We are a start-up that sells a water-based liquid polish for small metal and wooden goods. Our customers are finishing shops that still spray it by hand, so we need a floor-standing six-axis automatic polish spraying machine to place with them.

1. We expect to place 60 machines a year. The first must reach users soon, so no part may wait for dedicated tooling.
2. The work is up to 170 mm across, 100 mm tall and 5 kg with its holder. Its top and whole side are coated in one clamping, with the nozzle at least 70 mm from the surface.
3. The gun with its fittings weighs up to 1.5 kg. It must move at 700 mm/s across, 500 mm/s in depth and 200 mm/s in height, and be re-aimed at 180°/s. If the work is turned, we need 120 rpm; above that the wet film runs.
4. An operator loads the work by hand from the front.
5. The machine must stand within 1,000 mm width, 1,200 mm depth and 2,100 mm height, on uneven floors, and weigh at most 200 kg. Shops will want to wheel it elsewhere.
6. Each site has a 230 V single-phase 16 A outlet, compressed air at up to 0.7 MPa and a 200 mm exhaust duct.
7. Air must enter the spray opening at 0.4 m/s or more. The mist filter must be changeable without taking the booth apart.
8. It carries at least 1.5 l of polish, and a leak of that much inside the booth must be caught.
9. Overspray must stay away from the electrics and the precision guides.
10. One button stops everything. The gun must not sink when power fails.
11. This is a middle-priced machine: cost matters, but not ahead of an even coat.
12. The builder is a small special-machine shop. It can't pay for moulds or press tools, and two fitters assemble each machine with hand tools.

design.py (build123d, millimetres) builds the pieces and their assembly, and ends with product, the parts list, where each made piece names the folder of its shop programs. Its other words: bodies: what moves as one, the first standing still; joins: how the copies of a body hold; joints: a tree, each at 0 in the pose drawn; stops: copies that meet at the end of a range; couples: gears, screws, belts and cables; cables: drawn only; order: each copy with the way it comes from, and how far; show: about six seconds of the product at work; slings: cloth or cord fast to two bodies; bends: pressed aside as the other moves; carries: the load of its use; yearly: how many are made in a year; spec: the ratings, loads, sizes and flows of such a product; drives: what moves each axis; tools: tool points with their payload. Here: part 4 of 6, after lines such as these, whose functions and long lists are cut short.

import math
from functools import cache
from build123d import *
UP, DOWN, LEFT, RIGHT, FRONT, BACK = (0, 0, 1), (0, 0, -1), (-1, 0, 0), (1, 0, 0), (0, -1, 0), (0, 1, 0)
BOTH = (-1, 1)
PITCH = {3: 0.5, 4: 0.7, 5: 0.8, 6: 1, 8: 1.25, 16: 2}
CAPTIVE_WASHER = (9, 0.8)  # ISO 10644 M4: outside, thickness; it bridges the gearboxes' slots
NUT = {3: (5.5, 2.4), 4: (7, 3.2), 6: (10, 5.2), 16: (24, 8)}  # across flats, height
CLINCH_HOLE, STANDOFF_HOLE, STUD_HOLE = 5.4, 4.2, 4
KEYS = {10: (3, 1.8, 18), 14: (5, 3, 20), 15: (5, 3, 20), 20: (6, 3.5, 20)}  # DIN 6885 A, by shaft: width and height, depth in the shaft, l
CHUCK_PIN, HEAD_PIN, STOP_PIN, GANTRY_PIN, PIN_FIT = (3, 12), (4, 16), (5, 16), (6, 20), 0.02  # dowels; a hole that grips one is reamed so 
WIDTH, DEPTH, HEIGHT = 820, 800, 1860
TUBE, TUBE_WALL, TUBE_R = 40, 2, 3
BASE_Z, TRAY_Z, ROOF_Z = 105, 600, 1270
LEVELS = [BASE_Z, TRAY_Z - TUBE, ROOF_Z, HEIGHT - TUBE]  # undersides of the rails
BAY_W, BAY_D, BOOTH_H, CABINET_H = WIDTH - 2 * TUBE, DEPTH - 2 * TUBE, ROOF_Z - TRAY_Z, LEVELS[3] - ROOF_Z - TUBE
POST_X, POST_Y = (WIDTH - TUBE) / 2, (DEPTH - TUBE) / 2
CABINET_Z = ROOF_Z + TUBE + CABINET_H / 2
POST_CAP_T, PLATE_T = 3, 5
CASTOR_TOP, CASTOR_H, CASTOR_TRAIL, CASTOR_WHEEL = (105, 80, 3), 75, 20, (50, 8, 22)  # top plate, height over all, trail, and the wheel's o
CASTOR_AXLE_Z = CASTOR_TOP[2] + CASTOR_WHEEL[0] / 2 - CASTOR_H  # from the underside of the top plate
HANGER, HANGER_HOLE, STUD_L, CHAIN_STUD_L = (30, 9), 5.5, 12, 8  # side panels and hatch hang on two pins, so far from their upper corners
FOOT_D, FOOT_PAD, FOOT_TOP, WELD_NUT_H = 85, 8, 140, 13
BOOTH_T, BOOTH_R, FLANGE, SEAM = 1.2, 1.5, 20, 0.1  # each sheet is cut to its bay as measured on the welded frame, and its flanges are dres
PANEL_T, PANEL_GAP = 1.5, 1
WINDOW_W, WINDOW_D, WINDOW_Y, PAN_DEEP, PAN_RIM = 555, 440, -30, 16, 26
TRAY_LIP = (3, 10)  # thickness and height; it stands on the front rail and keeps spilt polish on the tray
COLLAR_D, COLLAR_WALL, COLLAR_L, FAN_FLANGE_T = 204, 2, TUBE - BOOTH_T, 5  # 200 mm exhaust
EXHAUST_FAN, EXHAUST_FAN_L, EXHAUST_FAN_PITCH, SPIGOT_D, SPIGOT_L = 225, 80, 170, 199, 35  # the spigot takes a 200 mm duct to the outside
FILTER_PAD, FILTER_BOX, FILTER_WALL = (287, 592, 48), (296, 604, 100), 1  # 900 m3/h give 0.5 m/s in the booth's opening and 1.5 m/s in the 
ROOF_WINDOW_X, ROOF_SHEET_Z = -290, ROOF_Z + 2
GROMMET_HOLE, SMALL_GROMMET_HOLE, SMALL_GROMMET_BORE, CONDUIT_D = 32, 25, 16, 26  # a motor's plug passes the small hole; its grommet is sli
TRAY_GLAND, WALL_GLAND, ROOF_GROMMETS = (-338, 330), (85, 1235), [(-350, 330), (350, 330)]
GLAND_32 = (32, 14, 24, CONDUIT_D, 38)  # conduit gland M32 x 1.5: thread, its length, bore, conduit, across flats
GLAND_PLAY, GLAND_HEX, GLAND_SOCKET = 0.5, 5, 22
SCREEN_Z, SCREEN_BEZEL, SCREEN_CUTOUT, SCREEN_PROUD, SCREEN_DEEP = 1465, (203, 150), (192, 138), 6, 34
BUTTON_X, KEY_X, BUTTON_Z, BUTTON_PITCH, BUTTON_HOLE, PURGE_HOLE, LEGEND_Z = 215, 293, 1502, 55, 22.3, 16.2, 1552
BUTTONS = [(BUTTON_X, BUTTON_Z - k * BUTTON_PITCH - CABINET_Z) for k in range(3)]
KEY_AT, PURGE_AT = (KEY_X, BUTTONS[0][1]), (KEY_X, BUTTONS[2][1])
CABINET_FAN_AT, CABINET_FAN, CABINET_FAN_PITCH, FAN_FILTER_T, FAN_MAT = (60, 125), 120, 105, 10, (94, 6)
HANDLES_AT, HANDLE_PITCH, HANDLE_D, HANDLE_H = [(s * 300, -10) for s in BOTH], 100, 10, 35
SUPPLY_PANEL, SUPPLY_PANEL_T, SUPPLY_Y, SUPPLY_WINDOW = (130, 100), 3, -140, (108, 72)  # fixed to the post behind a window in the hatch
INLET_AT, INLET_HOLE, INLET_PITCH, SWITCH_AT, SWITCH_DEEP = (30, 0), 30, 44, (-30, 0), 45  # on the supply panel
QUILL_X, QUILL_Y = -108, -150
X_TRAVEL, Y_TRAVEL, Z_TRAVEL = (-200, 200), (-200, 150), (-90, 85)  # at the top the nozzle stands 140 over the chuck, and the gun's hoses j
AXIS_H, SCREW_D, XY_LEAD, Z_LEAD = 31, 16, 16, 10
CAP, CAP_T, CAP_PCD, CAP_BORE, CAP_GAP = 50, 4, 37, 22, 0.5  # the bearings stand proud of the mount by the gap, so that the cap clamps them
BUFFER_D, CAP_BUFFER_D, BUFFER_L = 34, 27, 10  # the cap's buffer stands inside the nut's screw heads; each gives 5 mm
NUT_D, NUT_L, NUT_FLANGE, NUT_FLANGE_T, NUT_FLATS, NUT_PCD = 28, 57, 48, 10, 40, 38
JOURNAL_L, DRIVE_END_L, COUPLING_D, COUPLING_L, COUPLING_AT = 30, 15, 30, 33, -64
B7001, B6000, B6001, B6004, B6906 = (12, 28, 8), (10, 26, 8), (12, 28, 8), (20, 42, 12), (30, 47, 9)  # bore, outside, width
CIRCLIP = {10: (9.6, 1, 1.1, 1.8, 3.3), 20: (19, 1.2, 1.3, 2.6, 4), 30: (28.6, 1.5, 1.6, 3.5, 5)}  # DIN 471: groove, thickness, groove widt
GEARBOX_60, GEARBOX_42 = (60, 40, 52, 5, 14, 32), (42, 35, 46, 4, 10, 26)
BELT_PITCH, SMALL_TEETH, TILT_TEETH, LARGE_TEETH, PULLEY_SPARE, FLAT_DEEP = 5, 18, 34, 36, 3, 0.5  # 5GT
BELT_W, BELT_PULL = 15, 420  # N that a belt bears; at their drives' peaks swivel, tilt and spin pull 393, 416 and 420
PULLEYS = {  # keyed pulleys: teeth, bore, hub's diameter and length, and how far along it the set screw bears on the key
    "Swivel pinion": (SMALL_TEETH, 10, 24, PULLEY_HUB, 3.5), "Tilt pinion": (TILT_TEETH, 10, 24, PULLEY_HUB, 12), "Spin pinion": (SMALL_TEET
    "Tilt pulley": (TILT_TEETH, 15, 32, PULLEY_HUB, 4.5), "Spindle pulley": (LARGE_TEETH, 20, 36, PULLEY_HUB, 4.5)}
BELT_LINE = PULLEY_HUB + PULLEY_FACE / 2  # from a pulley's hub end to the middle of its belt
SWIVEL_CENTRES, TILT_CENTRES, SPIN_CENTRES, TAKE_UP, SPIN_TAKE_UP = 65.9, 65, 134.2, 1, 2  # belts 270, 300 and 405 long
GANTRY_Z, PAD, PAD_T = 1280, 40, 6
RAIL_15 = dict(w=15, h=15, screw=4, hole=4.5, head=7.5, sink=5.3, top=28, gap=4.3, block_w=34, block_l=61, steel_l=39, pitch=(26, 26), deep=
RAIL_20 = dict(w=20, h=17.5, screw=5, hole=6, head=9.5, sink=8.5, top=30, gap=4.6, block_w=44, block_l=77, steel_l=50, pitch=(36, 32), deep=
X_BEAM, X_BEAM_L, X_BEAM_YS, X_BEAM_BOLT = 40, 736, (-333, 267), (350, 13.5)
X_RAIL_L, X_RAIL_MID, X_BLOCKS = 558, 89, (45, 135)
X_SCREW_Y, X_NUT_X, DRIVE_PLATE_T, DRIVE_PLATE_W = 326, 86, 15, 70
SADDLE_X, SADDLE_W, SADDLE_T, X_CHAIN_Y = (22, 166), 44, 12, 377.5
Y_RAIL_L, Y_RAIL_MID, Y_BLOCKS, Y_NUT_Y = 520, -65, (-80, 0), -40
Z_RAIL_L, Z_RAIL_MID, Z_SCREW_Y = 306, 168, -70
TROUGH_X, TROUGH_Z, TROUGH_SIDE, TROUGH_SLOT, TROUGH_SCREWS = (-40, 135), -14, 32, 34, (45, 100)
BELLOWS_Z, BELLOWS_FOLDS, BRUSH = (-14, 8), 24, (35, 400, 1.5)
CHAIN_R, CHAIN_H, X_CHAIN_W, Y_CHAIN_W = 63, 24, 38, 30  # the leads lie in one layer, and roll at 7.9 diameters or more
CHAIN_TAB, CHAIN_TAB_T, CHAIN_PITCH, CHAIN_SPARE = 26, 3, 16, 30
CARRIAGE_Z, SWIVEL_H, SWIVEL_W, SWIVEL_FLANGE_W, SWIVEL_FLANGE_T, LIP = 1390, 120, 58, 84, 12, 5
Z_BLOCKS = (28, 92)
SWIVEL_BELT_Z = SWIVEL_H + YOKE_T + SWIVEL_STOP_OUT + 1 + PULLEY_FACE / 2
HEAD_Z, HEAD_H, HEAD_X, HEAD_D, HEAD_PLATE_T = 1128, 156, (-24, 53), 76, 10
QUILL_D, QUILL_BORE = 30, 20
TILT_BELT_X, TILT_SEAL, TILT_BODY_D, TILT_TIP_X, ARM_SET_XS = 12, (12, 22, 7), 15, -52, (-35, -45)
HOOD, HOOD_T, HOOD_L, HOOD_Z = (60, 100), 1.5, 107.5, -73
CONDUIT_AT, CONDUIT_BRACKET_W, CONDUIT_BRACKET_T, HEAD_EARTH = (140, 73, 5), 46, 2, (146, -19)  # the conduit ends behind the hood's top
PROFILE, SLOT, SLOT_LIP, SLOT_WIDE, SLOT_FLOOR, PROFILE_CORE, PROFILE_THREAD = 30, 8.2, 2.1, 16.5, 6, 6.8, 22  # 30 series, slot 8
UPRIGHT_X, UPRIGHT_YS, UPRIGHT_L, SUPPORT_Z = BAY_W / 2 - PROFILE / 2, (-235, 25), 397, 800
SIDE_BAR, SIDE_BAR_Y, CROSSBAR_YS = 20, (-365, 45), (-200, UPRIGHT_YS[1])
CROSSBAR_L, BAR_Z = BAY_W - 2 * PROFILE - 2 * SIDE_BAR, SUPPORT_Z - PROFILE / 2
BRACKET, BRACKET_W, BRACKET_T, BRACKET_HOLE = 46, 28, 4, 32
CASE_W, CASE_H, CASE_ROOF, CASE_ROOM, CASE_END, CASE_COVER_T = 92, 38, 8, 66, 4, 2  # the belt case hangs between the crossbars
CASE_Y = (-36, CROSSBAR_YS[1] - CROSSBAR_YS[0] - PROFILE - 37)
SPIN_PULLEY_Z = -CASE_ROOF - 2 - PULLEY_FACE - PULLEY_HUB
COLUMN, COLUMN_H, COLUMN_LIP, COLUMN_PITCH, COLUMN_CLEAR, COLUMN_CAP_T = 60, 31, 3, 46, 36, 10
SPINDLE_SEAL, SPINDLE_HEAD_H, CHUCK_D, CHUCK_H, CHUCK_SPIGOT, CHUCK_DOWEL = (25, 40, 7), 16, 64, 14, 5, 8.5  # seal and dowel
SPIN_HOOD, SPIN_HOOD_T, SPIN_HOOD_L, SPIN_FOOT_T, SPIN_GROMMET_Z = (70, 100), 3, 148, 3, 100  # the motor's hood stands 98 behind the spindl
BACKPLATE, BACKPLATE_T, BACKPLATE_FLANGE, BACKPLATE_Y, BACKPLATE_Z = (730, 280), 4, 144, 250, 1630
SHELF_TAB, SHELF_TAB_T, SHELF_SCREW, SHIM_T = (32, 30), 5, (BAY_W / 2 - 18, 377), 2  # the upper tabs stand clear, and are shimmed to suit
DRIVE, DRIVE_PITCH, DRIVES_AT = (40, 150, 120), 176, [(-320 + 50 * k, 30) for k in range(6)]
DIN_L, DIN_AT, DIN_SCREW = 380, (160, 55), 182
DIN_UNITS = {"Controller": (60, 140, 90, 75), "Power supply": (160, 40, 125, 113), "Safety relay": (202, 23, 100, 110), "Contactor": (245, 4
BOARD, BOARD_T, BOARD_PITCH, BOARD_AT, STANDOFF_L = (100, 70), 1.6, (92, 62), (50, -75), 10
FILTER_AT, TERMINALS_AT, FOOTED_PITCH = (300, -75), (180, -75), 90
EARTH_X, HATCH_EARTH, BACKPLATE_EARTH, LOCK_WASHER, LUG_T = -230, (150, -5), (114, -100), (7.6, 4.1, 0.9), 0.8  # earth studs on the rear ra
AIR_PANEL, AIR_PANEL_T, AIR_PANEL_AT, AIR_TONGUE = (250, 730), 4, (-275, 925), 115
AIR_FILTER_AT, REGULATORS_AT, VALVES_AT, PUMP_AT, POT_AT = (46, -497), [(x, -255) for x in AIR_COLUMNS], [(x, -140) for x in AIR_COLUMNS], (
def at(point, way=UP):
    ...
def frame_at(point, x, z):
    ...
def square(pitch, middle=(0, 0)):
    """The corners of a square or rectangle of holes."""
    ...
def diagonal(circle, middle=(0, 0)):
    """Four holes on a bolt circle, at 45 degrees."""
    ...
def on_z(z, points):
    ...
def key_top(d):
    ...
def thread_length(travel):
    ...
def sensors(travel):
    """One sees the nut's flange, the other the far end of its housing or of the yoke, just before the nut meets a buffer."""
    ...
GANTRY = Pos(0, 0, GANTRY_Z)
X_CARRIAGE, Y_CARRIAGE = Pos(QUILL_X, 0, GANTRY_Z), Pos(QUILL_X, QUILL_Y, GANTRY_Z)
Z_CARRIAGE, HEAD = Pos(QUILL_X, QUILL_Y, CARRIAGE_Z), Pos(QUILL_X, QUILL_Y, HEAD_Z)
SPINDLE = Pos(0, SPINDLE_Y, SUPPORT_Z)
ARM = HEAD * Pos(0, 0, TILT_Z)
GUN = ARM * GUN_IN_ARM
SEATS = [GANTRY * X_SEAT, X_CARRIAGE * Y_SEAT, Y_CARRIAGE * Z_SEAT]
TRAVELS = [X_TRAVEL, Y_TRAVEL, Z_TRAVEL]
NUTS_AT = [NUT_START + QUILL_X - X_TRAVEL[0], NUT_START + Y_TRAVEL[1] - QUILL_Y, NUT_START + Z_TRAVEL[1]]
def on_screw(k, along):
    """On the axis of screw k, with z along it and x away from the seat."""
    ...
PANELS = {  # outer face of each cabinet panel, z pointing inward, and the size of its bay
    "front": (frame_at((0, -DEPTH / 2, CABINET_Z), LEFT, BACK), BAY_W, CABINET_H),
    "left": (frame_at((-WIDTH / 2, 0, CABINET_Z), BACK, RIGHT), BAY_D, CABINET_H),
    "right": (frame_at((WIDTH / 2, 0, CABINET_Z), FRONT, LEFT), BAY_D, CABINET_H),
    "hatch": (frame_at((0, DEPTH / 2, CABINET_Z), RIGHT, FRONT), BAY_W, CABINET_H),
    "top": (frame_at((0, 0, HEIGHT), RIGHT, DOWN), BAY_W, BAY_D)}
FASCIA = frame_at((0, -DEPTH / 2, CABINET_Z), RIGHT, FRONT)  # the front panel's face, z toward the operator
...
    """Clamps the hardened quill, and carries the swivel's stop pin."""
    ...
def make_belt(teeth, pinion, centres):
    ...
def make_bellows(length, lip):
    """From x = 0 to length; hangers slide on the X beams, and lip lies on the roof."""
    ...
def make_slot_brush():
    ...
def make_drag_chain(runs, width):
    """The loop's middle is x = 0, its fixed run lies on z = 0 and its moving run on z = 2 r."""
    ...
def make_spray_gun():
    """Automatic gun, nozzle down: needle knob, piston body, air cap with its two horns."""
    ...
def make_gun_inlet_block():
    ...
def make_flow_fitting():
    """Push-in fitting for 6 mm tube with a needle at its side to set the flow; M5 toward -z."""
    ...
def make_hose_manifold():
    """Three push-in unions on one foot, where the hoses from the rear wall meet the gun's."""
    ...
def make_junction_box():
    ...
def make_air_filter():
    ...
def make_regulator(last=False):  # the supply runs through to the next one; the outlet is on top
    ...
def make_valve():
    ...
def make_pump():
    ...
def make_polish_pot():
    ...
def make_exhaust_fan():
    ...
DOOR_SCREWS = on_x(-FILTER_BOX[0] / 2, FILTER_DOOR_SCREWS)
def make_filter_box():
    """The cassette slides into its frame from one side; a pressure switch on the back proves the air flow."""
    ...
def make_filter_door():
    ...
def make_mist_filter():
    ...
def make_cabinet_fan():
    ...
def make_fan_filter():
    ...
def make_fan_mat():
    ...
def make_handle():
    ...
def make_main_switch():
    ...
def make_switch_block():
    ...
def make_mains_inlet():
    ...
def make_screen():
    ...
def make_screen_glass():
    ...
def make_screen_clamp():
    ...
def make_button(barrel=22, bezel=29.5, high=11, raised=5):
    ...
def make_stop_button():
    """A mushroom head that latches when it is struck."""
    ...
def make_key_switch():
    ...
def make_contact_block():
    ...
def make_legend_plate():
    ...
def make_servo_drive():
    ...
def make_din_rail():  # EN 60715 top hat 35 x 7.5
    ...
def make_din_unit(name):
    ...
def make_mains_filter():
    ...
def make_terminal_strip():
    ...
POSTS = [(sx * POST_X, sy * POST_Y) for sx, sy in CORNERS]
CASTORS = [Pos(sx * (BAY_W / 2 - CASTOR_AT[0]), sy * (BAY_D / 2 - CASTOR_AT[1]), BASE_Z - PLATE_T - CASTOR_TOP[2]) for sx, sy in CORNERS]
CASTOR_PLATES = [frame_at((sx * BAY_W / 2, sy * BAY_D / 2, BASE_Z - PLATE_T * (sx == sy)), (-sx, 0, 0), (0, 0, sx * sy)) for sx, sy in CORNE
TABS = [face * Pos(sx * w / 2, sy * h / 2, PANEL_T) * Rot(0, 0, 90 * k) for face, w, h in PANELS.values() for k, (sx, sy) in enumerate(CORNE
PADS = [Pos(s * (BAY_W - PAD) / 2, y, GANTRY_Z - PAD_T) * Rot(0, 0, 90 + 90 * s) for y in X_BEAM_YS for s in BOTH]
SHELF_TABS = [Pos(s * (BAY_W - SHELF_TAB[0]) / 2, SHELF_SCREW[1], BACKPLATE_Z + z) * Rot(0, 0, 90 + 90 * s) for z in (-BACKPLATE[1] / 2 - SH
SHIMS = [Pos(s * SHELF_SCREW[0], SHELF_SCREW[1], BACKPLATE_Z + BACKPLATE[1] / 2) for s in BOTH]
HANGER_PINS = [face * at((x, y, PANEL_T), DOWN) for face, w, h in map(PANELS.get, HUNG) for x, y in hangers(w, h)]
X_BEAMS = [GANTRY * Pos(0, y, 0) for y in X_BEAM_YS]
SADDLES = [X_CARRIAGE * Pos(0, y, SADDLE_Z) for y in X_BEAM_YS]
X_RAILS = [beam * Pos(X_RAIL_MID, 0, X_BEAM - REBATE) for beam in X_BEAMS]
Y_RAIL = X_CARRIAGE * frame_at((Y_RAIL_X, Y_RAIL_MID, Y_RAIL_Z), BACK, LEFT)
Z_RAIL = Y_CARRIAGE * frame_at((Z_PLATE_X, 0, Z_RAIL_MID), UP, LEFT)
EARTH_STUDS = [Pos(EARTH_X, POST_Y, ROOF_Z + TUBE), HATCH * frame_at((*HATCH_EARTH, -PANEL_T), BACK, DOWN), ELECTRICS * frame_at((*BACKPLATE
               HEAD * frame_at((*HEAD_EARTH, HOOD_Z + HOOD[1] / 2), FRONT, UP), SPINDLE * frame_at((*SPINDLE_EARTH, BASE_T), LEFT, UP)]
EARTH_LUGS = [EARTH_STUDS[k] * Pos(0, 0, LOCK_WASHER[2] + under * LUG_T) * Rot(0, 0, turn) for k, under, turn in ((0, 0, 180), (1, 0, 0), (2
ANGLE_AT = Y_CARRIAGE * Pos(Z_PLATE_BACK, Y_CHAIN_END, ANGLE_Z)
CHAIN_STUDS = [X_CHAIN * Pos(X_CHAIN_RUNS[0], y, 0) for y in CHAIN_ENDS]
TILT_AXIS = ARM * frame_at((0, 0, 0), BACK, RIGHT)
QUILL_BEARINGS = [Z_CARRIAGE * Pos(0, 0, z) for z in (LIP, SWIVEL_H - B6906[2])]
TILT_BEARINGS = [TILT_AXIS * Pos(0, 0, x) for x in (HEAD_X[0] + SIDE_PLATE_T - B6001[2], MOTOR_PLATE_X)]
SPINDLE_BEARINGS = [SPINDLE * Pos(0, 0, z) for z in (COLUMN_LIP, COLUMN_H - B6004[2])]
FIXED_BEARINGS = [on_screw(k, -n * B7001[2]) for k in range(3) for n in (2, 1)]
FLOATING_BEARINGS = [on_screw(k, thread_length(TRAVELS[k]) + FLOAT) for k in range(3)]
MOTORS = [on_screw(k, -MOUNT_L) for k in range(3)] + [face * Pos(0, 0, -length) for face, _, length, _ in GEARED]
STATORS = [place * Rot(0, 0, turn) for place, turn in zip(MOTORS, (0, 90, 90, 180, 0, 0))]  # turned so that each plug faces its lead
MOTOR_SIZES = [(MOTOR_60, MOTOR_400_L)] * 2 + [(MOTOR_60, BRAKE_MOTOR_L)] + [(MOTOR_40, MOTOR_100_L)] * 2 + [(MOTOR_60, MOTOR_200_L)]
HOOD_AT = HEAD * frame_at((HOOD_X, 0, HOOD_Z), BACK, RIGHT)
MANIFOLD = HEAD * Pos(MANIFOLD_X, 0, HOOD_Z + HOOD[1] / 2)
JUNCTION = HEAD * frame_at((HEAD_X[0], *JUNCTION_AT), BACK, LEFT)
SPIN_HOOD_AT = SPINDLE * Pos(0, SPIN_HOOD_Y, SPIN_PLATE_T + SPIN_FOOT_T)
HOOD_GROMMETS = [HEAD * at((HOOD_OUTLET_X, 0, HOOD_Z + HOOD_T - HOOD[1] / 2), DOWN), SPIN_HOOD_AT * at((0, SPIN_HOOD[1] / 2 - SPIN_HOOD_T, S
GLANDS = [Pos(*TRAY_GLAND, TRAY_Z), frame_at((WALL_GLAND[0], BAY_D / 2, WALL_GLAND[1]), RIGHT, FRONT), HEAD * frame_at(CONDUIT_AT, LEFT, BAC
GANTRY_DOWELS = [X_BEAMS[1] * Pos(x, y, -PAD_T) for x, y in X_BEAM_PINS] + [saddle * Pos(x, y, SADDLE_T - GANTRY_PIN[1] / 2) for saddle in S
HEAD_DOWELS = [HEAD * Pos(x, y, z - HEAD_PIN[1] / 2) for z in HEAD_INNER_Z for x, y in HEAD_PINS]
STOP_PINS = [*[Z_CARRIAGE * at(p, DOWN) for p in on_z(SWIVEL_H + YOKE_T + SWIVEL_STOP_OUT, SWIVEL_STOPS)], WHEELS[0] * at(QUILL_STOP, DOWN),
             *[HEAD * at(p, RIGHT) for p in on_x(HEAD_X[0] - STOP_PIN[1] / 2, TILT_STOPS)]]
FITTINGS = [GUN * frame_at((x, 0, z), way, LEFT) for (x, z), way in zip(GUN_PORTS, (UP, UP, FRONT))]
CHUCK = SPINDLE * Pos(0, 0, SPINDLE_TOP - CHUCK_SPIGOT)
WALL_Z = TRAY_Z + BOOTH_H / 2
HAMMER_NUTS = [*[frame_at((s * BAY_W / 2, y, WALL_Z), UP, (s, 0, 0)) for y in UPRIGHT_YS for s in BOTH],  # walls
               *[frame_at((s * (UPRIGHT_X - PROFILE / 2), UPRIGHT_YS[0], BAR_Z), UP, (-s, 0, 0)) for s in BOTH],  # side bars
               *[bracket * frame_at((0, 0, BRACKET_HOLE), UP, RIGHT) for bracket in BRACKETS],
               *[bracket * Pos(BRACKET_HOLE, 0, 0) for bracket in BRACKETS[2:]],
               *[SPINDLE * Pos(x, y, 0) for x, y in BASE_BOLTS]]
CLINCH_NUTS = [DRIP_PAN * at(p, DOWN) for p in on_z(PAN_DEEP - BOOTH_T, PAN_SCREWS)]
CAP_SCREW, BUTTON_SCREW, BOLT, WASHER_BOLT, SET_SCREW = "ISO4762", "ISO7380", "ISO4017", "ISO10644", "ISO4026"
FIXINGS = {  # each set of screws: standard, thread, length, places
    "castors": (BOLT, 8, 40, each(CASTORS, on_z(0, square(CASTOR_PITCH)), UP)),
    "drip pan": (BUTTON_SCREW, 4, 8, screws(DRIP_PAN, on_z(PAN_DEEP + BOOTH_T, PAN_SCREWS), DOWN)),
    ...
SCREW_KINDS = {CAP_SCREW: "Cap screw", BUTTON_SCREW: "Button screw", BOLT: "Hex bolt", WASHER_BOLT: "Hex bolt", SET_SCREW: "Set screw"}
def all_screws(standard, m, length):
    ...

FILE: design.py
def placed(piece, places):
    return [place * piece for place in places]


if __name__ == "__main__":
    assembly = Compound(children=[
        *placed(make_post(), [Pos(x, y, BASE_Z) for x, y in POSTS]),  # Post
        *placed(make_cross_rail(), [frame_at((-BAY_W / 2, s * POST_Y, z + TUBE / 2), BACK, RIGHT) for z in LEVELS for s in BOTH]),  # Cross rail
        *placed(make_side_rail(), [frame_at((s * POST_X, -BAY_D / 2, z + TUBE / 2), LEFT, BACK) for z in LEVELS for s in BOTH]),  # Side rail
        *placed(make_post_cap(), [Pos(x, y, HEIGHT) for x, y in POSTS]),  # Post cap
        *placed(make_foot_plate(), [Pos(x, y, BASE_Z - PLATE_T) for x, y in POSTS]),  # Foot plate
        *placed(make_nut(16, WELD_NUT_H), [Pos(x, y, BASE_Z) for x, y in POSTS]),  # Weld nut
        *placed(make_nut(16), [Pos(x, y, BASE_Z - PLATE_T - NUT[16][1]) for x, y in POSTS]),  # Foot nut
        *placed(make_foot(), [Pos(x, y, 0) for x, y in POSTS]),  # Levelling foot
        *placed(make_foot_pad(), [Pos(x, y, 0) for x, y in POSTS]),  # Foot pad
        *placed(make_castor_plate(), CASTOR_PLATES),  # Castor plate
        *placed(make_castor(), CASTORS),  # Castor
        *placed(make_ring(*CASTOR_WHEEL), [castor * frame_at((CASTOR_TRAIL, CASTOR_WHEEL[2] / 2, CASTOR_AXLE_Z), RIGHT, FRONT) for castor in CASTORS]),  # Castor wheel
        *placed(make_panel_tab(), TABS),  # Panel tab
        *placed(make_gantry_pad(), PADS),  # Gantry pad
        *placed(make_shelf_tab(), SHELF_TABS),  # Shelf tab
        frame_at((0, 0, TRAY_Z), RIGHT, DOWN) * make_tray(),  # Tray-1
        DRIP_PAN * make_drip_pan(),  # Drip pan-1
        *placed(make_pan_end(), [DRIP_PAN * Rot(0, 0, turn) for turn in (180, 0)]),  # Pan end
        *placed(make_clinch_nut(), CLINCH_NUTS),  # Clinch nut
        *placed(make_drain_plug(), [DRIP_PAN * Pos(0, WINDOW_D / 2 - 30, 0), POT_TRAY_AT]),  # Drain plug
        Pos(0, -BAY_D / 2 - TUBE_R - TRAY_LIP[0], TRAY_Z) * make_tray_lip(),  # Tray lip-1
        POT_TRAY_AT * make_pot_tray(),  # Pot tray-1
        *placed(make_booth_side(), [frame_at((s * BAY_W / 2, 0, WALL_Z), BACK, (s, 0, 0)) for s in BOTH]),  # Booth side
        frame_at((0, BAY_D / 2, WALL_Z), LEFT, BACK) * make_rear_wall(),  # Rear wall-1
        Pos(0, 0, ROOF_SHEET_Z) * make_roof(),  # Roof-1
        EXHAUST * make_exhaust_collar(),  # Exhaust collar-1
        EXHAUST * Pos(0, 0, COLLAR_L) * make_fan_flange(),  # Fan flange-1
        FILTER * make_filter_box(),  # Filter box-1
        FILTER * make_filter_door(),  # Filter door-1
        FILTER * Pos(-FILTER_BOX[0] / 2, 0, FILTER_BOX[2] / 2) * make_mist_filter(),  # Mist filter-1
        FILTER * Pos(0, 0, FILTER_BOX[2]) * make_exhaust_fan(),  # Exhaust fan-1
        *placed(make_grommet(GROMMET_HOLE, CONDUIT_D, BOOTH_T), [Pos(x, y, ROOF_SHEET_Z) for x, y in ROOF_GROMMETS]),  # Conduit grommet
        GLANDS[0] * make_gland(),  # Tray gland-1
        GLANDS[1] * make_gland(),  # Wall gland-1
        GLANDS[2] * make_gland(),  # Hood gland-1
        *placed(make_cord_grip(), [gland * Pos(0, 0, -BOOTH_T) for gland in GLANDS[:2]]),  # Cord grip
        GLANDS[2] * Pos(0, 0, -CONDUIT_BRACKET_T - GLAND_HEX) * make_gland_nut(),  # Gland nut M32-1
        HOOD_GROMMETS[0] * make_grommet(SMALL_GROMMET_HOLE, SMALL_GROMMET_BORE, HOOD_T),  # Hood grommet-1
        HOOD_GROMMETS[1] * make_grommet(SMALL_GROMMET_HOLE, SMALL_GROMMET_BORE, SPIN_HOOD_T),  # Spin grommet-1
        AIR * Pos(0, 0, -AIR_PANEL_T) * make_air_panel(),  # Air panel-1
        AIR * Pos(*AIR_FILTER_AT) * make_air_filter(),  # Air filter-1
        AIR * Pos(*REGULATORS_AT[0]) * make_regulator(True),  # End regulator-1
        *placed(make_regulator(), [AIR * Pos(*p) for p in REGULATORS_AT[1:]]),  # Regulator
        *placed(make_valve(), [AIR * Pos(*p) for p in VALVES_AT]),  # Solenoid valve
        AIR * Pos(*PUMP_AT) * make_pump(),  # Polish pump-1
        AIR * Pos(*POT_AT) * make_polish_pot(),  # Polish pot-1
        FASCIA * Pos(0, 0, -PANEL_T) * make_front_panel(),  # Front panel-1
        *placed(make_side_panel(), [PANELS["left"][0], PANELS["right"][0]]),  # Side panel
        PANELS["top"][0] * make_top_panel(),  # Top panel-1
        HATCH * Pos(0, 0, -PANEL_T) * make_rear_hatch(),  # Rear hatch-1
        HATCH * at((*CABINET_FAN_AT, -PANEL_T), DOWN) * make_cabinet_fan(),  # Cabinet fan-1
        HATCH * Pos(*CABINET_FAN_AT) * make_fan_filter(),  # Fan filter-1
        HATCH * Pos(*CABINET_FAN_AT) * make_fan_mat(),  # Fan mat-1
        *placed(make_handle(), [HATCH * Pos(*p) for p in HANDLES_AT]),  # Handle
        SUPPLY * Pos(0, 0, -SUPPLY_PANEL_T) * make_supply_panel(),  # Supply panel-1
        SUPPLY * frame_at((*INLET_AT, -SUPPLY_PANEL_T), BACK, DOWN) * make_mains_inlet(),  # Mains inlet-1
        SUPPLY * Pos(*SWITCH_AT) * make_main_switch(),  # Main switch-1
        SUPPLY * frame_at((*SWITCH_AT, -SUPPLY_PANEL_T), RIGHT, DOWN) * make_switch_block(),  # Main switch block-1
        FASCIA * Pos(0, SCREEN_Z - CABINET_Z, 0) * make_screen(),  # Touch screen-1
        FASCIA * Pos(0, SCREEN_Z - CABINET_Z, SCREEN_PROUD - 2) * make_screen_glass(),  # Screen glass-1
        FASCIA * Pos(0, SCREEN_Z - CABINET_Z, -PANEL_T - 8) * make_screen_clamp(),  # Screen clamp-1
        FASCIA * Pos(*BUTTONS[0]) * make_button(),  # Reset button-1
        FASCIA * Pos(*BUTTONS[1]) * make_stop_button(),  # Stop button-1
        FASCIA * Pos(*BUTTONS[1]) * make_ring(60, 30, 1.5),  # Stop disc-1
        FASCIA * Pos(*BUTTONS[2]) * make_button(),  # Start button-1
        FASCIA * Pos(*KEY_AT) * make_key_switch(),  # Key switch-1
        *placed(make_contact_block(), [FASCIA * frame_at((x, y, -PANEL_T), RIGHT, DOWN) for x, y in [*BUTTONS, KEY_AT]]),  # Contact block
        FASCIA * Pos(*PURGE_AT) * make_button(16, 19, 3, 1.5),  # Purge button-1
        FASCIA * at((*PURGE_AT, -PANEL_T), DOWN) * make_nut(16, 3, 19),  # Purge button nut-1
        *placed(make_legend_plate(), [FASCIA * Pos(x, LEGEND_Z - CABINET_Z) for x in (BUTTON_X, KEY_X)]),  # Legend plate
        ELECTRICS * make_backplate(),  # Backplate-1
        *placed(make_ring(15, 5.3, SHIM_T), SHIMS),  # Shim
        *placed(make_servo_drive(), [ELECTRICS * Pos(*p) for p in DRIVES_AT]),  # Servo drive
        ELECTRICS * Pos(*DIN_AT) * make_din_rail(),  # DIN rail-1
        ELECTRICS * Pos(DIN_UNITS["Controller"][0], DIN_AT[1]) * make_din_unit("Controller"),  # Controller-1
        ELECTRICS * Pos(DIN_UNITS["Power supply"][0], DIN_AT[1]) * make_din_unit("Power supply"),  # Power supply-1
        ELECTRICS * Pos(DIN_UNITS["Safety relay"][0], DIN_AT[1]) * make_din_unit("Safety relay"),  # Safety relay-1
        ELECTRICS * Pos(DIN_UNITS["Contactor"][0], DIN_AT[1]) * make_din_unit("Contactor"),  # Contactor-1
        ELECTRICS * Pos(DIN_UNITS["Breaker"][0], DIN_AT[1]) * make_din_unit("Breaker"),  # Breaker-1
        ELECTRICS * Pos(*FILTER_AT) * make_mains_filter(),  # Mains filter-1
        ELECTRICS * Pos(*TERMINALS_AT) * make_terminal_strip(),  # Terminal strip-1
        *placed(make_ring(STANDOFF_HOLE, 3, STANDOFF_L), [ELECTRICS * Pos(x, y, -BACKPLATE_T) for x, y in square(BOARD_PITCH, BOARD_AT)]),  # Standoff
        ELECTRICS * Pos(*BOARD_AT, STANDOFF_L - BACKPLATE_T) * make_interface_board(),  # Interface board-1
        X_BEAMS[0] * make_front_beam(),  # Front beam-1
        X_BEAMS[1] * make_rear_beam(),  # Rear beam-1
        GANTRY * make_drive_plate(),  # Drive plate-1
        *placed(make_rail(RAIL_15, X_RAIL_L), X_RAILS),  # X rail
        *placed(make_rail_block(RAIL_15), [saddle * Pos(x, 0, -RAIL_15["top"]) for saddle in SADDLES for x in X_BLOCKS]),  # X block
        SADDLES[0] * make_front_saddle(),  # Front saddle-1
        SADDLES[1] * make_rear_saddle(),  # Rear saddle-1
        X_CARRIAGE * make_y_beam(),  # Y beam-1
        *placed(make_dowel(GANTRY_PIN), GANTRY_DOWELS),  # Gantry dowel
        Y_RAIL * make_rail(RAIL_20, Y_RAIL_L),  # Y rail-1
        *placed(make_rail_block(RAIL_20), [Y_RAIL * Pos(QUILL_Y + y - Y_RAIL_MID, 0, 0) for y in Y_BLOCKS]),  # Y block
        Y_CARRIAGE * make_z_plate(),  # Z plate-1
        Z_RAIL * make_rail(RAIL_15, Z_RAIL_L),  # Z rail-1
        *placed(make_rail_block(RAIL_15), [Z_RAIL * Pos(CARRIAGE_Z - GANTRY_Z + z - Z_RAIL_MID, 0, 0) for z in Z_BLOCKS]),  # Z block
        *placed(make_screw_mount(), SEATS),  # Screw mount
        *placed(make_bearing_cap(), [on_screw(k, 0) for k in range(3)]),  # Bearing cap
        *placed(make_end_block(), [SEATS[k] * Pos(thread_length(TRAVELS[k]), 0, 0) for k in range(3)]),  # End block
        *placed(make_ring(CAP_BUFFER_D, SCREW_D + 1, BUFFER_L), [on_screw(k, CAP_T) for k in range(3)]),  # Cap buffer
        *placed(make_ring(BUFFER_D, SCREW_D + 2, BUFFER_L), [on_screw(k, thread_length(TRAVELS[k]) - BUFFER_L) for k in range(3)]),  # Buffer
        *placed(make_limit_sensor(), [SEATS[k] * Pos(x, 0, 0) for k in range(3) for x in sensors(TRAVELS[k])]),  # Limit sensor
        *placed(make_bearing_ring(B7001, True), FIXED_BEARINGS),  # Fixed bearing outer
        *placed(make_bearing_ring(B7001, False), FIXED_BEARINGS),  # Fixed bearing inner
        *placed(make_bearing_ring(B6000, True), FLOATING_BEARINGS),  # Floating bearing outer
        *placed(make_bearing_ring(B6000, False), FLOATING_BEARINGS),  # Floating bearing inner
        *placed(make_circlip(B6000[0]), [place * Pos(0, 0, B6000[2]) for place in FLOATING_BEARINGS]),  # Screw circlip
        *placed(make_bearing_nut(), [on_screw(k, -2 * B7001[2] - 13) for k in range(3)]),  # Bearing nut
        *placed(make_coupling(), [on_screw(k, COUPLING_AT) for k in range(3)]),  # Coupling
        on_screw(0, 0) * make_ball_screw(X_TRAVEL),  # X ball screw-1
        on_screw(1, 0) * make_ball_screw(Y_TRAVEL),  # Y ball screw-1
        on_screw(2, 0) * make_ball_screw(Z_TRAVEL),  # Z ball screw-1
        on_screw(0, NUTS_AT[0]) * make_ball_nut(),  # X ball nut-1
        on_screw(1, NUTS_AT[1]) * make_ball_nut(),  # Y ball nut-1
        on_screw(2, NUTS_AT[2]) * make_ball_nut(),  # Z ball nut-1
        on_screw(0, NUTS_AT[0] + NUT_FLANGE_T) * make_x_nut_housing(),  # X nut housing-1
        on_screw(1, NUTS_AT[1] + NUT_FLANGE_T) * Rot(0, 0, 90) * make_y_nut_housing(),  # Y nut housing-1
        *placed(make_motor(*MOTOR_SIZES[0]), STATORS[:2]),  # Slide motor
        *placed(make_rotor(*MOTOR_SIZES[0]), MOTORS[:2]),  # Slide rotor
        STATORS[2] * make_motor(*MOTOR_SIZES[2]),  # Brake motor-1
        MOTORS[2] * make_rotor(*MOTOR_SIZES[2]),  # Brake rotor-1
        *placed(make_motor(*MOTOR_SIZES[3]), STATORS[3:5]),  # Wrist motor
        *placed(make_rotor(*MOTOR_SIZES[3], flat=True), MOTORS[3:5]),  # Wrist rotor
        STATORS[5] * make_motor(*MOTOR_SIZES[5]),  # Spin motor-1
        MOTORS[5] * make_rotor(*MOTOR_SIZES[5], flat=True),  # Spin rotor-1
        SWIVEL_DRIVE * make_gearbox(*GEARED[0][1:]),  # Swivel gearbox-1
        SWIVEL_DRIVE * make_gearbox_input(*GEARED[0][2:]),  # Swivel sun-1
        SWIVEL_DRIVE * make_gearbox_output(GEARBOX_42),  # Swivel carrier-1
        TILT_DRIVE * make_gearbox(*GEARED[1][1:]),  # Tilt gearbox-1
        TILT_DRIVE * make_gearbox_input(*GEARED[1][2:]),  # Tilt sun-1
        TILT_DRIVE * make_gearbox_output(GEARBOX_42),  # Tilt carrier-1
        SPIN_DRIVE * make_gearbox(*GEARED[2][1:]),  # Spin gearbox-1
        SPIN_DRIVE * make_gearbox_input(*GEARED[2][2:]),  # Spin sun-1
        SPIN_DRIVE * make_gearbox_output(GEARBOX_60),  # Spin carrier-1
        PINIONS[0] * make_pulley("Swivel pinion"),  # Swivel pinion-1
        PINIONS[1] * make_pulley("Tilt pinion"),  # Tilt pinion-1
        PINIONS[2] * make_pulley("Spin pinion"),  # Spin pinion-1
        WHEELS[0] * make_quill_pulley(),  # Quill pulley-1
        WHEELS[1] * make_pulley("Tilt pulley"),  # Tilt pulley-1
        WHEELS[2] * make_pulley("Spindle pulley"),  # Spindle pulley-1
        *placed(make_key(GEARBOX_42[4]), [face * Pos(0, 0, key_middle(GEARBOX_42)) for face in (SWIVEL_DRIVE, TILT_DRIVE)]),  # Wrist key
        SPIN_DRIVE * Pos(0, 0, key_middle(GEARBOX_60)) * make_key(GEARBOX_60[4]),  # Spin key-1
        TILT_AXIS * Pos(0, 0, TILT_KEY_X) * make_key(TILT_BODY_D),  # Tilt key-1
        SPINDLE * Pos(0, 0, SPINDLE_KEY_Z) * make_key(B6004[0]),  # Spindle key-1
        *placed(make_dowel(STOP_PIN), STOP_PINS),  # Stop pin
        Z_CARRIAGE * frame_at((0, 0, SWIVEL_BELT_Z), BACK, UP) * make_belt(LARGE_TEETH, SMALL_TEETH, SWIVEL_CENTRES),  # Swivel belt-1
        ARM * frame_at((TILT_BELT_X, 0, 0), UP, RIGHT) * make_belt(TILT_TEETH, TILT_TEETH, TILT_CENTRES),  # Tilt belt-1
        SPINDLE * frame_at((0, 0, SPIN_PULLEY_Z + BELT_LINE), BACK, UP) * make_belt(LARGE_TEETH, SMALL_TEETH, SPIN_CENTRES),  # Spin belt-1
        X_CARRIAGE * Pos(*TROUGH_MID, TROUGH_Z) * make_trough(),  # Trough-1
        *placed(make_slot_brush(), [X_CARRIAGE * Pos(0, 0, TROUGH_Z + BOOTH_T + BRUSH[2] / 2) * Rot(0, turn, 0) for turn in (0, 180)]),  # Slot brush
        GANTRY * Pos(ROOF_WINDOW_X, TROUGH_MID[1], 0) * make_bellows(QUILL_X + TROUGH_X[0] - ROOF_WINDOW_X, True),  # Left bellows-1
        X_CARRIAGE * Pos(TROUGH_X[1], TROUGH_MID[1], 0) * make_bellows(BAY_W / 2 - QUILL_X - TROUGH_X[1], False),  # Right bellows-1
        X_CHAIN * make_drag_chain(X_CHAIN_RUNS, X_CHAIN_W),  # X drag chain-1
        Y_CHAIN * make_drag_chain(Y_CHAIN_RUNS, Y_CHAIN_W),  # Y drag chain-1
        SADDLES[1] * Pos(X_NUT_X, X_CHAIN_Y - X_BEAM_YS[1], SADDLE_T) * make_chain_riser(),  # Chain riser-1
        X_CARRIAGE * make_chain_shelf(),  # Chain shelf-1
        *placed(make_weld_stud(CHAIN_STUD_L), CHAIN_STUDS),  # Chain stud

        *placed(make_weld_stud(STUD_L), [EARTH_STUDS[0], *EARTH_STUDS[3:]]),  # Weld stud
        *placed(make_weld_stud(STUD_L), HANGER_PINS),  # Hanger pin
        *placed(make_clinch_stud(), [stud * Pos(0, 0, -t) for stud, t in zip(EARTH_STUDS[1:3], (PANEL_T, BACKPLATE_T))]),  # Earth stud
        *placed(make_ring(*LOCK_WASHER), EARTH_STUDS),  # Earth lock washer
        *placed(make_earth_lug(), EARTH_LUGS),  # Earth lug
        *placed(make_nut(4), [*[stud * Pos(0, 0, CHAIN_TAB_T) for stud in CHAIN_STUDS], *[EARTH_LUGS[k] * Pos(0, 0, LUG_T) for k in (0, 1, 2, 5, 4)]]),  # Nut M4
        ANGLE_AT * make_chain_bracket(),  # Chain bracket-1
        Z_CARRIAGE * make_z_saddle(),  # Z saddle-1
        Z_CARRIAGE * make_swivel_housing(),  # Swivel housing-1
        QUILL_BEARINGS[0] * Pos(0, 0, B6906[2]) * make_swivel_sleeve(),  # Swivel sleeve-1
        *placed(make_quill_bearing_ring(True), QUILL_BEARINGS),  # Quill bearing outer
        *placed(make_quill_bearing_ring(False), QUILL_BEARINGS),  # Quill bearing inner
        *placed(make_circlip(QUILL_D), [QUILL_BEARINGS[1] * Pos(0, 0, z) for z in (-CIRCLIP[QUILL_D][1], B6906[2])]),  # Quill circlip
        Z_CARRIAGE * Pos(0, 0, SWIVEL_H) * make_yoke(),  # Yoke-1
        HEAD * make_quill(),  # Quill-1
        HEAD * make_quill_clamp(),  # Quill clamp-1
        HEAD * make_head_top(),  # Head top-1
        HEAD * Pos(0, 0, -HEAD_H) * make_head_bottom(),  # Head bottom-1
        HEAD * make_head_side(),  # Head side-1
        HEAD * make_head_motor_plate(),  # Head motor plate-1
        *placed(make_dowel(HEAD_PIN), HEAD_DOWELS),  # Head dowel
        *placed(make_head_cover(), [HEAD * frame_at((0, y, 0), RIGHT, FRONT) for y in (-HEAD_D / 2, HEAD_D / 2 + PANEL_T)]),  # Head cover
        HEAD * frame_at((HEAD_X[1], 0, 0), BACK, RIGHT) * make_head_end_plate(),  # Head end plate-1
        HOOD_AT * make_tilt_hood(),  # Tilt hood-1
        HOOD_AT * Pos(0, 0, HOOD_L) * make_tilt_hood_cap(),  # Tilt hood cap-1
        HEAD * Pos(CONDUIT_AT[0], 0, 0) * make_conduit_bracket(),  # Conduit bracket-1
        MANIFOLD * make_hose_manifold(),  # Hose manifold-1
        *placed(make_nut(3), [HEAD * at(p, DOWN) for p in on_z(HOOD_Z + HOOD[1] / 2 - HOOD_T, MANIFOLD_SCREWS)]),  # Nut M3
        JUNCTION * make_junction_box(),  # Junction box-1
        *placed(make_bearing_ring(B6001, True), TILT_BEARINGS),  # Tilt bearing outer
        *placed(make_bearing_ring(B6001, False), TILT_BEARINGS),  # Tilt bearing inner
        TILT_AXIS * Pos(0, 0, HEAD_X[0]) * make_shaft_seal(TILT_SEAL),  # Tilt seal-1
        TILT_AXIS * make_tilt_shaft(),  # Tilt shaft-1
        ARM * make_gun_arm(),  # Gun arm-1
        GUN * make_spray_gun(),  # Spray gun-1
        GUN * make_gun_inlet_block(),  # Gun inlet block-1
        *placed(make_flow_fitting(), FITTINGS),  # Flow fitting
        *placed(make_upright(), [Pos(x, y, TRAY_Z) for x, y in UPRIGHTS]),  # Upright
        *placed(make_profile_cap(), [Pos(x, y, TRAY_Z + UPRIGHT_L) for x, y in UPRIGHTS]),  # Profile cap
        *placed(make_crossbar(), [frame_at((-CROSSBAR_L / 2, y, BAR_Z), BACK, RIGHT) for y in CROSSBAR_YS]),  # Crossbar
        *placed(make_side_bar(), [Pos(s * (UPRIGHT_X - PROFILE / 2), 0, BAR_Z) * Rot(0, 90 - 90 * s, 0) for s in BOTH]),  # Side bar
        *placed(make_corner_bracket(), BRACKETS),  # Corner bracket
        *placed(make_hammer_nut(), [place * Pos(0, 0, -SLOT_LIP) for place in HAMMER_NUTS]),  # Hammer nut
        *placed(make_nut(6), [bracket * at((BRACKET_HOLE, 0, -BOOTH_T), DOWN) for bracket in BRACKETS[:2]]),  # Nut M6
        SPINDLE * make_spindle_base(),  # Spindle base-1
        SPINDLE * make_belt_case(),  # Belt case-1
        SPINDLE * Pos(0, sum(CASE_Y) / 2, -CASE_H - CASE_COVER_T) * make_case_cover(),  # Case cover-1
        SPINDLE * make_spin_plate(),  # Spin plate-1
        SPINDLE * make_column(),  # Column-1
        SPINDLE_BEARINGS[0] * Pos(0, 0, B6004[2]) * make_spindle_sleeve(),  # Spindle sleeve-1
        *placed(make_bearing_ring(B6004, True), SPINDLE_BEARINGS),  # Spindle bearing outer
        *placed(make_bearing_ring(B6004, False), SPINDLE_BEARINGS),  # Spindle bearing inner
        SPINDLE_BEARINGS[1] * Pos(0, 0, -CIRCLIP[B6004[0]][1]) * make_circlip(B6004[0]),  # Spindle circlip-1
        SPINDLE * Pos(0, 0, COLUMN_H) * make_column_cap(),  # Column cap-1
        SPINDLE * at((0, 0, COLUMN_H + COLUMN_CAP_T), DOWN) * make_shaft_seal(SPINDLE_SEAL),  # Spindle seal-1
        SPINDLE * make_spindle(),  # Spindle-1
        SPINDLE * Pos(CHUCK_DOWEL, 0, SPINDLE_TOP - CHUCK_PIN[1] / 2) * make_dowel(CHUCK_PIN),  # Dowel-1
        CHUCK * make_chuck(),  # Chuck-1
        SPIN_HOOD_AT * Pos(0, 0, -SPIN_FOOT_T) * make_spin_hood_foot(),  # Spin hood foot-1
        SPIN_HOOD_AT * make_spin_hood(),  # Spin hood-1
        SPIN_HOOD_AT * Pos(0, 0, SPIN_HOOD_L) * make_spin_hood_cap(),  # Spin hood cap-1
        *all_screws(WASHER_BOLT, 4, 16),  # Hex bolt M4x16
        *all_screws(BOLT, 5, 12),  # Hex bolt M5x12
        *all_screws(BOLT, 8, 40),  # Hex bolt M8x40
        *all_screws(SET_SCREW, 4, 5),  # Set screw M4x5
        *all_screws(SET_SCREW, 6, 8),  # Set screw M6x8
        *all_screws(CAP_SCREW, 3, 12),  # Cap screw M3x12
        *all_screws(CAP_SCREW, 3, 25),  # Cap screw M3x25
        *all_screws(CAP_SCREW, 3, 30),  # Cap screw M3x30
        *all_screws(CAP_SCREW, 4, 12),  # Cap screw M4x12
        *all_screws(CAP_SCREW, 4, 16),  # Cap screw M4x16
        *all_screws(CAP_SCREW, 4, 20),  # Cap screw M4x20
        *all_screws(CAP_SCREW, 4, 40),  # Cap screw M4x40
        *all_screws(CAP_SCREW, 5, 12),  # Cap screw M5x12
        *all_screws(CAP_SCREW, 5, 14),  # Cap screw M5x14
        *all_screws(CAP_SCREW, 5, 16),  # Cap screw M5x16
        *all_screws(CAP_SCREW, 5, 20),  # Cap screw M5x20
        *all_screws(CAP_SCREW, 5, 25),  # Cap screw M5x25
        *all_screws(CAP_SCREW, 5, 30),  # Cap screw M5x30
        *all_screws(CAP_SCREW, 5, 50),  # Cap screw M5x50
        *all_screws(CAP_SCREW, 6, 12),  # Cap screw M6x12
        *all_screws(CAP_SCREW, 6, 14),  # Cap screw M6x14
        *all_screws(CAP_SCREW, 6, 20),  # Cap screw M6x20
        *all_screws(CAP_SCREW, 6, 35),  # Cap screw M6x35
        *all_screws(CAP_SCREW, 6, 45),  # Cap screw M6x45
        *all_screws(CAP_SCREW, 6, 50),  # Cap screw M6x50
        *all_screws(CAP_SCREW, 8, 20),  # Cap screw M8x20
        *all_screws(CAP_SCREW, 8, 30),  # Cap screw M8x30
        *all_screws(BUTTON_SCREW, 3, 6),  # Button screw M3x6
        *all_screws(BUTTON_SCREW, 3, 8),  # Button screw M3x8
        *all_screws(BUTTON_SCREW, 4, 8),  # Button screw M4x8
        *all_screws(BUTTON_SCREW, 4, 12),  # Button screw M4x12
        *all_screws(BUTTON_SCREW, 4, 16),  # Button screw M4x16
        *all_screws(BUTTON_SCREW, 4, 20),  # Button screw M4x20
        *all_screws(BUTTON_SCREW, 5, 8),  # Button screw M5x8
        *all_screws(BUTTON_SCREW, 5, 12),  # Button screw M5x12
        *all_screws(BUTTON_SCREW, 6, 8),  # Button screw M6x8
        *all_screws(BUTTON_SCREW, 6, 12),  # Button screw M6x12
    ])


# ================================================================ pieces
STAINLESS, ALUMINIUM, PROFILE_ALLOY = "stainless steel 304", "aluminium 6061-T6", "aluminium 6063-T6"
MADE = {  # material and finish: pieces
    (STAINLESS, "stainless steel"): [
        "Post", "Cross rail", "Side rail", "Post cap", "Foot plate", "Castor plate", "Panel tab", "Gantry pad", "Shelf tab", "Tray", "Drip pan", "Booth side", "Rear wall", "Roof",
        "Exhaust collar", "Fan flange", "Air panel", "Front panel", "Side panel", "Top panel", "Rear hatch", "Trough", "Bearing cap", "Head cover", "Head end plate", "Tilt hood",
        "Tilt hood cap", "Spindle base", "Pan end", "Supply panel", "Conduit bracket", "Case cover", "Tray lip", "Pot tray"],
    ("stainless steel 303", "stainless steel"): ["Tilt shaft", "Spindle"],
    ("hardened shaft steel", "chrome"): ["Quill"],
    ("aluminium 5052-H32", "aluminium"): ["Backplate", "Chain bracket", "Spin hood foot"],
    (ALUMINIUM, "aluminium"): [
        "Front beam", "Rear beam", "Drive plate", "Front saddle", "Rear saddle", "Y beam", "Z plate", "Screw mount", "End block", "X nut housing", "Y nut housing", "Chain riser", "Z saddle",
        "Swivel housing", "Swivel sleeve", "Yoke", "Quill clamp", "Head top", "Head bottom", "Head side", "Head motor plate", "Gun arm", "Side bar", "Belt case", "Column", "Spindle sleeve", "Column cap",
        "Spin plate", "Chuck", "Chain shelf"],
    (PROFILE_ALLOY, "aluminium"): ["Upright", "Crossbar", "Spin hood"],
    ("FR4", "green plastic"): ["Interface board"]}


def threads(m, points, way, depth, male=False, pitch=None):
    return [{"male": male, "d": m, "pitch": pitch or PITCH[m], "from": p, "to": tuple(Vector(p) + Vector(way) * depth)} for p in points]


def bought(name, material, finish, grams=None, *tapped, **more):
    return {"bought": name, "material": material, "finish": finish, **({"grams": grams} if grams else {}), **({"threads": sum(tapped, [])} if tapped else {}), **more}


def block_threads(size):
    return threads(size["screw"], on_z(size["top"], square(size["pitch"])), DOWN, size["deep"])


def gearbox_unit(axis, name, k, grams):
    _, size, length, motor = GEARED[k]
    return {f"{axis} gearbox": bought(name, "steel", "black paint", grams[0], threads(size[3], on_z(0, diagonal(size[2])), DOWN, 11), threads(motor[3], on_z(-length, diagonal(motor[2])), UP, 11)),
            f"{axis} sun": bought(name, "steel", "steel", grams[1]), f"{axis} carrier": bought(name, "steel", "steel", grams[2])}


def motor_unit(kind, name, grams):
    return {f"{kind} motor": bought(name, "aluminium", "black paint", grams[0]), f"{kind} rotor": bought(name, "steel", "steel", grams[1])}


def screw_unit(axis, lead, travel, grams):
    name = f"ball screw {SCREW_D} x {lead}, thread {thread_length(travel)} long, ends machined"
    return {f"{axis} ball screw": bought(name, "steel", "steel", grams, threads(12, [(0, 0, -JOURNAL_L)], UP, 14, True, 1)), f"{axis} ball nut": bought(name, "steel", "steel", 250)}


def bearing_unit(kind, name, grams=(None, None)):
    return {f"{kind} bearing {ring}": bought(name, "steel", "steel", g) for ring, g in zip(("outer", "inner"), grams)}


def gland_unit():
    m, length, _, conduit, _ = GLAND_32
    return bought(f"conduit gland M{m} x 1.5 for {conduit} mm conduit", "PA6", "black plastic", 18, threads(m, ORIGIN, DOWN, length, True, 1.5))


def pulley_unit(name, grams):
    teeth, bore, hub_d, hub_l, z = PULLEYS[name]
    rim = hub_d / 2 if z < hub_l else pulley_r(teeth)
    return {name: bought(f"timing pulley 5GT, {teeth} teeth, for {BELT_W} mm belt, bore {bore} with keyway", "aluminium", "aluminium", grams, threads(4, [(rim, 0, z)], LEFT, rim - key_top(bore) - 0.2))}


def pinch_threads(m, points, d):
    return threads(m, [(-0.5, y, z) for _, y, z in points], LEFT, math.sqrt((d / 2) ** 2 - points[0][1] ** 2) - 0.5)


def key_unit(d, grams):
    side, _, length = KEYS[d]
    return bought(f"parallel key DIN 6885 A {side} x {side} x {length}", "steel C45", "steel", grams)


def pin_unit(size, grams):
    return bought(f"hardened dowel pin {size[0]} m6 x {size[1]}, ISO 8734", "hardened steel", "steel", grams)


def button_unit(name, finish, barrel=22, pitch=1):
    return bought(name, "plastic", finish, 22, threads(barrel, [(0, 0, 0)], DOWN, 14, True, pitch))


def circlip_unit(d, grams):
    groove, t, width, *_ = CIRCLIP[d]
    return bought(f"shaft circlip DIN 471 {d} x {t}, groove {groove} x {width}", "spring steel", "blackened steel", grams)


ORIGIN = [(0, 0, 0)]
FILTER_UNIT, FAN_FILTER, MAIN_SWITCH = "filter box for a 287 x 592 x 48 cassette, 200 mm ports, with pressure switch 24 V", "fan filter 120 mm with mat", "lockable main switch, two poles, 230 V 20 A"
CASTOR_UNIT = "lockable swivel castor, 50 mm wheel, 75 high, swing radius 60, plate 105 x 80, 70 kg"
FOOT, SCREEN, GUN_UNIT = "levelling foot M16, 85 mm", "7-inch touch screen 24 V 7 W", "automatic spray gun, 1.0 mm nozzle, 0.3 MPa"
BOUGHT = {
    **{f"{SCREW_KINDS[kind]} M{m}x{length}": {"bought": f"{kind} M{m}x{length}", "finish": "blackened steel" if kind == SET_SCREW or "end block" in key else "stainless steel"}
       for key, (kind, m, length, _) in FIXINGS.items()},  # set screws are 45H, the end blocks' screws 12.9, all others A2-70
    "Hex bolt M4x16": bought("hexagon bolt M4x16 with captive washer 9 x 0.8, ISO 10644, A2-70", STAINLESS, "stainless steel", 2.7, threads(4, ORIGIN, DOWN, 16 - CAPTIVE_WASHER[1], True)),
    "Foot nut": {"bought": "ISO4035 M16"}, "Nut M3": {"bought": "ISO4032 M3"}, "Nut M4": {"bought": "ISO4032 M4"}, "Nut M6": {"bought": "ISO4032 M6"}, "Dowel": {"bought": "ISO2338 3x12"},
    "Clinch nut": {"bought": "CLINCH M4"}, "Earth stud": {"bought": "STUD M4x12"}, "Standoff": {"bought": f"STANDOFF M3x{STANDOFF_L}"},
    "Weld nut": bought("weld nut DIN 929 M16", STAINLESS, "stainless steel", 30, threads(16, ORIGIN, UP, WELD_NUT_H)),
    **{name: bought(f"weld stud ISO 13918 M4 x {length}", STAINLESS, "stainless steel", length / 10, threads(4, ORIGIN, UP, length, True)) for name, length in (("Weld stud", STUD_L), ("Chain stud", CHAIN_STUD_L))},
    "Hanger pin": bought(f"plain weld pin ISO 13918 UT 4 x {STUD_L}", STAINLESS, "stainless steel", 1.2),
    "Gantry dowel": pin_unit(GANTRY_PIN, 4.4), "Head dowel": pin_unit(HEAD_PIN, 1.6), "Stop pin": pin_unit(STOP_PIN, 2.4),
    "Wrist key": key_unit(GEARBOX_42[4], 1.2), "Spin key": key_unit(GEARBOX_60[4], 3.7), "Tilt key": key_unit(TILT_BODY_D, 3.7), "Spindle key": key_unit(B6004[0], 5.3),
    "Shim": bought("shim washers 5.3 x 15, packed to 2", STAINLESS, "stainless steel", 2.4),
    "Handle": bought(f"bow handle, {HANDLE_PITCH} between its M4 threads", "aluminium", "black paint", 28, threads(4, [(0, s * HANDLE_PITCH / 2, 0) for s in BOTH], UP, 10)),
    "Spin hood cap": bought("push-on cap for 100 x 70 tube", "PVC", "black plastic", 32),
    "Earth lug": bought("crimp ring terminal M4, blue, 1.5-2.5 mm2", "copper", "tin", 0.8),
    "Earth lock washer": bought("spring lock washer M4, DIN 127 B, 4.1 x 7.6 x 0.9", "spring steel", "zinc steel", 0.2),
    "Hammer nut": bought("hammer nut M6 for slot 8", "steel", "zinc steel", 3.4, threads(6, [(0, 0, 1.6)], DOWN, 5.8)),
    "Corner bracket": bought("corner bracket for 30 series profile", "aluminium", "aluminium", 40),
    "Profile cap": bought("end cap for 30 x 30 profile", "PA6", "black plastic", 4),
    "Levelling foot": bought(FOOT, "steel", "chrome", 560, threads(16, [(0, 0, FOOT_TOP)], DOWN, FOOT_TOP - 46, True)),
    "Foot pad": bought(FOOT, "rubber", "#e08a1e plastic", 55),
    "Castor": bought(CASTOR_UNIT, "steel", "zinc steel", 420), "Castor wheel": bought(CASTOR_UNIT, "TPU", "black rubber", 50),
    "Drain plug": bought("blind grommet for 16.5 hole", "rubber FKM", "black rubber", 2),
    "Conduit grommet": bought("grommet for 32 hole", "rubber NBR", "black rubber", 2.5),
    "Hood grommet": bought("slit grommet for 25 hole in 1.5 sheet", "rubber NBR", "black rubber", 2.3), "Spin grommet": bought("slit grommet for 25 hole in 3 sheet", "rubber NBR", "black rubber", 2.8),
    "Tray gland": gland_unit(), "Wall gland": gland_unit(), "Hood gland": gland_unit(),
    "Gland nut M32": bought("gland lock nut M32 x 1.5", "PA6", "black plastic", 3, threads(GLAND_32[0], ORIGIN, UP, GLAND_HEX, pitch=1.5)),
    "Cord grip": bought("cord grip with female thread M32 x 1.5 and five-hole insert", "PA6", "black plastic", 30, threads(GLAND_32[0], ORIGIN, DOWN, GLAND_32[1], pitch=1.5)),
    "Mist filter": bought("paint-stop filter cassette 287 x 592 x 48", "felt", "white plastic", 350),
    "Filter box": bought(FILTER_UNIT, "aluminium", "aluminium", 1700, threads(5, on_z(0, square(EXHAUST_FAN_PITCH)), UP, 10), threads(5, on_z(FILTER_BOX[2], square(EXHAUST_FAN_PITCH)), DOWN, 10), threads(4, DOOR_SCREWS, RIGHT, 10)),
    "Filter door": bought(FILTER_UNIT, "aluminium", "aluminium", 325),
    "Fan filter": bought(FAN_FILTER, "ABS", "black plastic", 45), "Fan mat": bought(FAN_FILTER, "felt", "white plastic", 3),
    "Main switch": button_unit(MAIN_SWITCH, "#c8281e plastic"), "Main switch block": bought(MAIN_SWITCH, "PA6", "black plastic", 90, threads(22, ORIGIN, UP, 13.5, pitch=1)),
    "Exhaust fan": bought("exhaust fan 200 mm, 230 V 170 W, 900 m3/h at 150 Pa, non-sparking, with guard and duct spigot", "aluminium", "black paint", 2600),
    "Cabinet fan": bought("fan 120 mm, 24 V 3 W", "PBT-GF30", "black plastic", 190, threads(4, on_z(0, square(CABINET_FAN_PITCH)), UP, 25)),
    "Air filter": bought("air filter regulator G1/4, 1 MPa", "aluminium", "white plastic", 300),
    "Regulator": bought("manifold air regulator G1/4 with gauge, 1 MPa", "aluminium", "light grey paint", 220),
    "End regulator": bought("manifold air regulator G1/4 with gauge and end plate, 1 MPa", "aluminium", "light grey paint", 225),
    "Polish pot": bought("fluid pot 2 l with vented lid, bottom outlet and wall bracket", STAINLESS, "stainless steel", 850),
    "Solenoid valve": bought("3/2 solenoid valve G1/8, 24 V 3 W", "aluminium", "light grey paint", 100),
    "Polish pump": bought("air-driven diaphragm pump 1/4 in, 0.7 MPa", "PP", "light grey plastic", 1200),
    "Mains inlet": bought("mains inlet 230 V 16 A for a locking plug", "PA6", "black plastic", 45, threads(4, [(s * INLET_PITCH / 2, 0, 0) for s in BOTH], UP, 8)),
    "Touch screen": bought(SCREEN, "ABS", "#d6d8d8 plastic", 600), "Screen glass": bought(SCREEN, "glass", "#3a3d40 plastic", 85), "Screen clamp": bought(SCREEN, "ABS", "black plastic", 40),
    "Reset button": button_unit("push button head 22 mm, yellow", "#e8c51c plastic"),
    "Stop button": button_unit("latching emergency stop head 22 mm, red 40 mm mushroom, turn to release", "#c8281e plastic"),
    "Stop disc": bought("self-adhesive yellow disc 60 mm for emergency stop", "acrylic", "#e8c51c plastic", 4),
    "Start button": button_unit("push button head 22 mm, green", "#149a5a plastic"),
    "Key switch": button_unit("key switch head 22 mm", "black plastic"),
    "Purge button": button_unit("push button 16 mm, 24 V 2 A", "stainless steel", 16),
    "Purge button nut": bought("panel nut M16 x 1", "brass", "chrome", 3, threads(16, ORIGIN, UP, 3, pitch=1)),
    "Contact block": bought("collar and contact block for 22 mm heads, one closing and two positively opening contacts, 24 V 3 A", "PA6", "black plastic", 40, threads(22, ORIGIN, UP, 13.5, pitch=1)),
    "Legend plate": bought("self-adhesive legend plate", "acrylic", "black plastic", 0.3),
    "Servo drive": bought("servo drive 230 V, 2.8 A rated, 9 A peak, with safe torque off, brake output and dynamic brake", "ABS", "dark grey plastic", 800),
    "DIN rail": bought("top-hat rail EN 60715 35 x 7.5", "steel", "zinc steel", 140),
    "Controller": bought("six-axis motion controller 24 V 10 W", "ABS", "dark grey plastic", 520),
    "Power supply": bought("DIN rail power supply 230 V to 24 V 120 W", "aluminium", "aluminium", 600),
    "Safety relay": bought("safety relay 24 V 2 W, two instant and three delayed contacts of 3 A", "PA6", "#e8c51c plastic", 200),
    "Contactor": bought("four-pole contactor 230 V 18 A with mirror contact, coil 24 V 5 W", "PA6", "light grey plastic", 360),
    "Breaker": bought("two-pole circuit breaker 230 V C10", "PA6", "white plastic", 230),
    "Mains filter": bought("mains filter 230 V 16 A", "steel", "zinc steel", 330),
    "Terminal strip": bought("touch-proof terminal block, 8 poles, 20 A", "PA6", "black plastic", 60),
    "X rail": bought(f"profile rail 15, {X_RAIL_L} long", "steel", "steel", 830), "X block": bought(f"profile rail 15, {X_RAIL_L} long", "steel", "steel", 180, block_threads(RAIL_15)),
    "Y rail": bought(f"profile rail 20, {Y_RAIL_L} long", "steel", "steel", 1190), "Y block": bought(f"profile rail 20, {Y_RAIL_L} long", "steel", "steel", 300, block_threads(RAIL_20)),
    "Z rail": bought(f"profile rail 15, {Z_RAIL_L} long", "steel", "steel", 440), "Z block": bought(f"profile rail 15, {Z_RAIL_L} long", "steel", "steel", 180, block_threads(RAIL_15)),
    **screw_unit("X", XY_LEAD, X_TRAVEL, 750), **screw_unit("Y", XY_LEAD, Y_TRAVEL, 680), **screw_unit("Z", Z_LEAD, Z_TRAVEL, 450),
    "Buffer": bought("polyurethane buffer ring 34 x 18 x 10", "TPU", "#c8a03c plastic", 8), "Cap buffer": bought("polyurethane buffer ring 27 x 17 x 10", "TPU", "#c8a03c plastic", 4),
    "Limit sensor": bought("flat inductive sensor, 4 mm, normally closed, 24 V 10 mA", "PBT-GF30", "black plastic", 6),
    **bearing_unit("Fixed", "angular contact ball bearing 7001", (15, 6)), **bearing_unit("Floating", "BEARING 6000"), **bearing_unit("Quill", "sealed ball bearing 6906-2RS", (26, 22)),
    **bearing_unit("Tilt", "BEARING 6001"), **bearing_unit("Spindle", "BEARING 6004"),
    "Screw circlip": circlip_unit(B6000[0], 0.4), "Spindle circlip": circlip_unit(B6004[0], 1.3), "Quill circlip": circlip_unit(QUILL_D, 3.3),
    "Bearing nut": bought("bearing lock nut M12 x 1", "steel", "blackened steel", 16, threads(12, ORIGIN, UP, 13, pitch=1)),
    "Coupling": bought("bellows coupling with clamp hubs, 14 to 10, 5 N m", "aluminium", "aluminium", 50, pinch_threads(4, COUPLING_SCREWS, COUPLING_D)),
    **motor_unit("Slide", "servo motor 230 V 400 W, 1.27 N m, 3000 rpm, absolute encoder", (900, 400)),
    **motor_unit("Brake", "servo motor 230 V 400 W, 1.27 N m, 3000 rpm, absolute encoder, brake 24 V 7 W", (1200, 550)),
